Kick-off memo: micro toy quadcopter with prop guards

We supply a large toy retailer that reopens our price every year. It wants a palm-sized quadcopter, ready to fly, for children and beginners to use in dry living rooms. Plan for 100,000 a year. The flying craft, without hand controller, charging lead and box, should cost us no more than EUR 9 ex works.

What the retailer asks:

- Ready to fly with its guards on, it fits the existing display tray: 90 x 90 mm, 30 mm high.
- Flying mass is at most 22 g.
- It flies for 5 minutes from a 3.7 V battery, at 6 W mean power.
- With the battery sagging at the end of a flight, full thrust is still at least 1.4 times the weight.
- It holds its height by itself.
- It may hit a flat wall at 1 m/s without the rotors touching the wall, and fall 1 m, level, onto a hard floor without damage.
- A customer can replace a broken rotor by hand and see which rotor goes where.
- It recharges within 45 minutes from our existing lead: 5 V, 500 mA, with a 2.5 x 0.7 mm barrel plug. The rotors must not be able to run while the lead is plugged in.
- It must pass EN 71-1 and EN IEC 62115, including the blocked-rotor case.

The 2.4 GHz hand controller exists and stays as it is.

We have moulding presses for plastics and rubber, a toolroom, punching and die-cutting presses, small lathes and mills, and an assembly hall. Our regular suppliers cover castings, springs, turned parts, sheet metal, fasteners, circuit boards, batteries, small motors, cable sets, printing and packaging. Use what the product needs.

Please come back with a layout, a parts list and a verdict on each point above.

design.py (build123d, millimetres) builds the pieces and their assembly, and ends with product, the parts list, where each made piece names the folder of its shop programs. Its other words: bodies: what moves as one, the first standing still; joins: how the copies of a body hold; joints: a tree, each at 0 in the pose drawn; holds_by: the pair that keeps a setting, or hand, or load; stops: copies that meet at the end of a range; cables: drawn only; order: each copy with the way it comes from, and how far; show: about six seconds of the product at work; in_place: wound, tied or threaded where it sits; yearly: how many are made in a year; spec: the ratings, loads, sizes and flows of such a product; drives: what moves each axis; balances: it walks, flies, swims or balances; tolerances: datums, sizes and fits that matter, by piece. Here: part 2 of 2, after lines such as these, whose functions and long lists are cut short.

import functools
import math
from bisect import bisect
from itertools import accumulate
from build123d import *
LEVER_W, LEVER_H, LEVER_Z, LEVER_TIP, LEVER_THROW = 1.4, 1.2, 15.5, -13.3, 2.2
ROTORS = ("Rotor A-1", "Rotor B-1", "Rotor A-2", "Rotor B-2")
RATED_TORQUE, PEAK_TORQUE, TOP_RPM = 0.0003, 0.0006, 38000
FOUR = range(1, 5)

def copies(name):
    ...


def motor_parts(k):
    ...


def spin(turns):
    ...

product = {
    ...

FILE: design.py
    "order": [
        {"put": ["Belly shell-1"]},
        # the feet are wetted with alcohol and pushed through the pods' floors with a flat punch
        {"put": copies("Foot"), "from": [0, 0, 1], "travel": 18},
        # each motor is pressed down to its ledge by itself, in plain sight, its leads in the grooves and its plug laid out over the arm's rim on the side of the board's notch
        *[{"put": motor_parts(k), "from": [0, 0, 1], "travel": 14} for k in FOUR],
        {"group": "taped cell", "steps": [{"put": ["Cell-1"]}, {"put": ["Tab tape-1"], "in_place": "wound"}, {"put": ["Cell shield-1"], "from": [0, 0, 1], "travel": 5}]},
        {"put": ["@taped cell"], "from": [0, 0, 1], "travel": 14},
        {"group": "electronics", "steps": [
            {"put": ["Main board-1"]},
            {"put": ["Barometer-1", "Cell socket-1", *copies("Motor socket")], "from": [0, 0, 1], "travel": 5},
            {"put": ["Charging jack-1", "Jack pin-1"], "from": [0, 0, 1], "travel": 5},
            {"put": ["Switch-1", "Switch lever-1"], "from": [0, 0, 1], "travel": 5},
            {"put": ["Barometer foam-1"], "from": [0, 0, 1], "travel": 5},
            {"put": ["Cell pad-1"], "from": [0, 0, -1], "travel": 5},
        ]},
        # the board drops freely over the cans; then the plugs are pressed in from above, the cell's last
        {"put": ["@electronics"], "from": [0, 0, 1], "travel": 14},
        {"put": copies("Motor plug"), "from": [0, 0, 1], "travel": 4},
        {"put": ["Cell plug-1"], "from": [0, 0, 1], "travel": 4},
        {"put": ["Canopy-1"], "from": [0, 0, 1], "travel": 12},
        {"put": copies("Shell screw"), "from": [0, 0, -1], "travel": 17},
        {"put": copies("Guard"), "from": [0, 0, 1], "travel": 10},
        {"put": list(ROTORS), "from": [0, 0, 1], "travel": 8},
    ],
    "show": [
        {"move": {"power": LEVER_THROW}, "seconds": 0.5},
        {"light": True, "seconds": 0.4},
        {"move": spin((1, 1, 1, 1)), "seconds": 0.8},
        *[{"move": spin(turns), "seconds": 0.9, "steady": True} for turns in ((4, 4, 4, 4), (8, 8, 6, 6), (12, 10, 8, 10), (16, 12, 12, 12))],
        {"move": spin((17, 13, 13, 13)), "seconds": 0.8},
    ],
    "spec": {"size": [80, 80, 28], "grams": 19.5, "volts": 3.7, "watts": 6.8, "run_hours": 0.083, "use": "toy", "rpm": TOP_RPM},
}
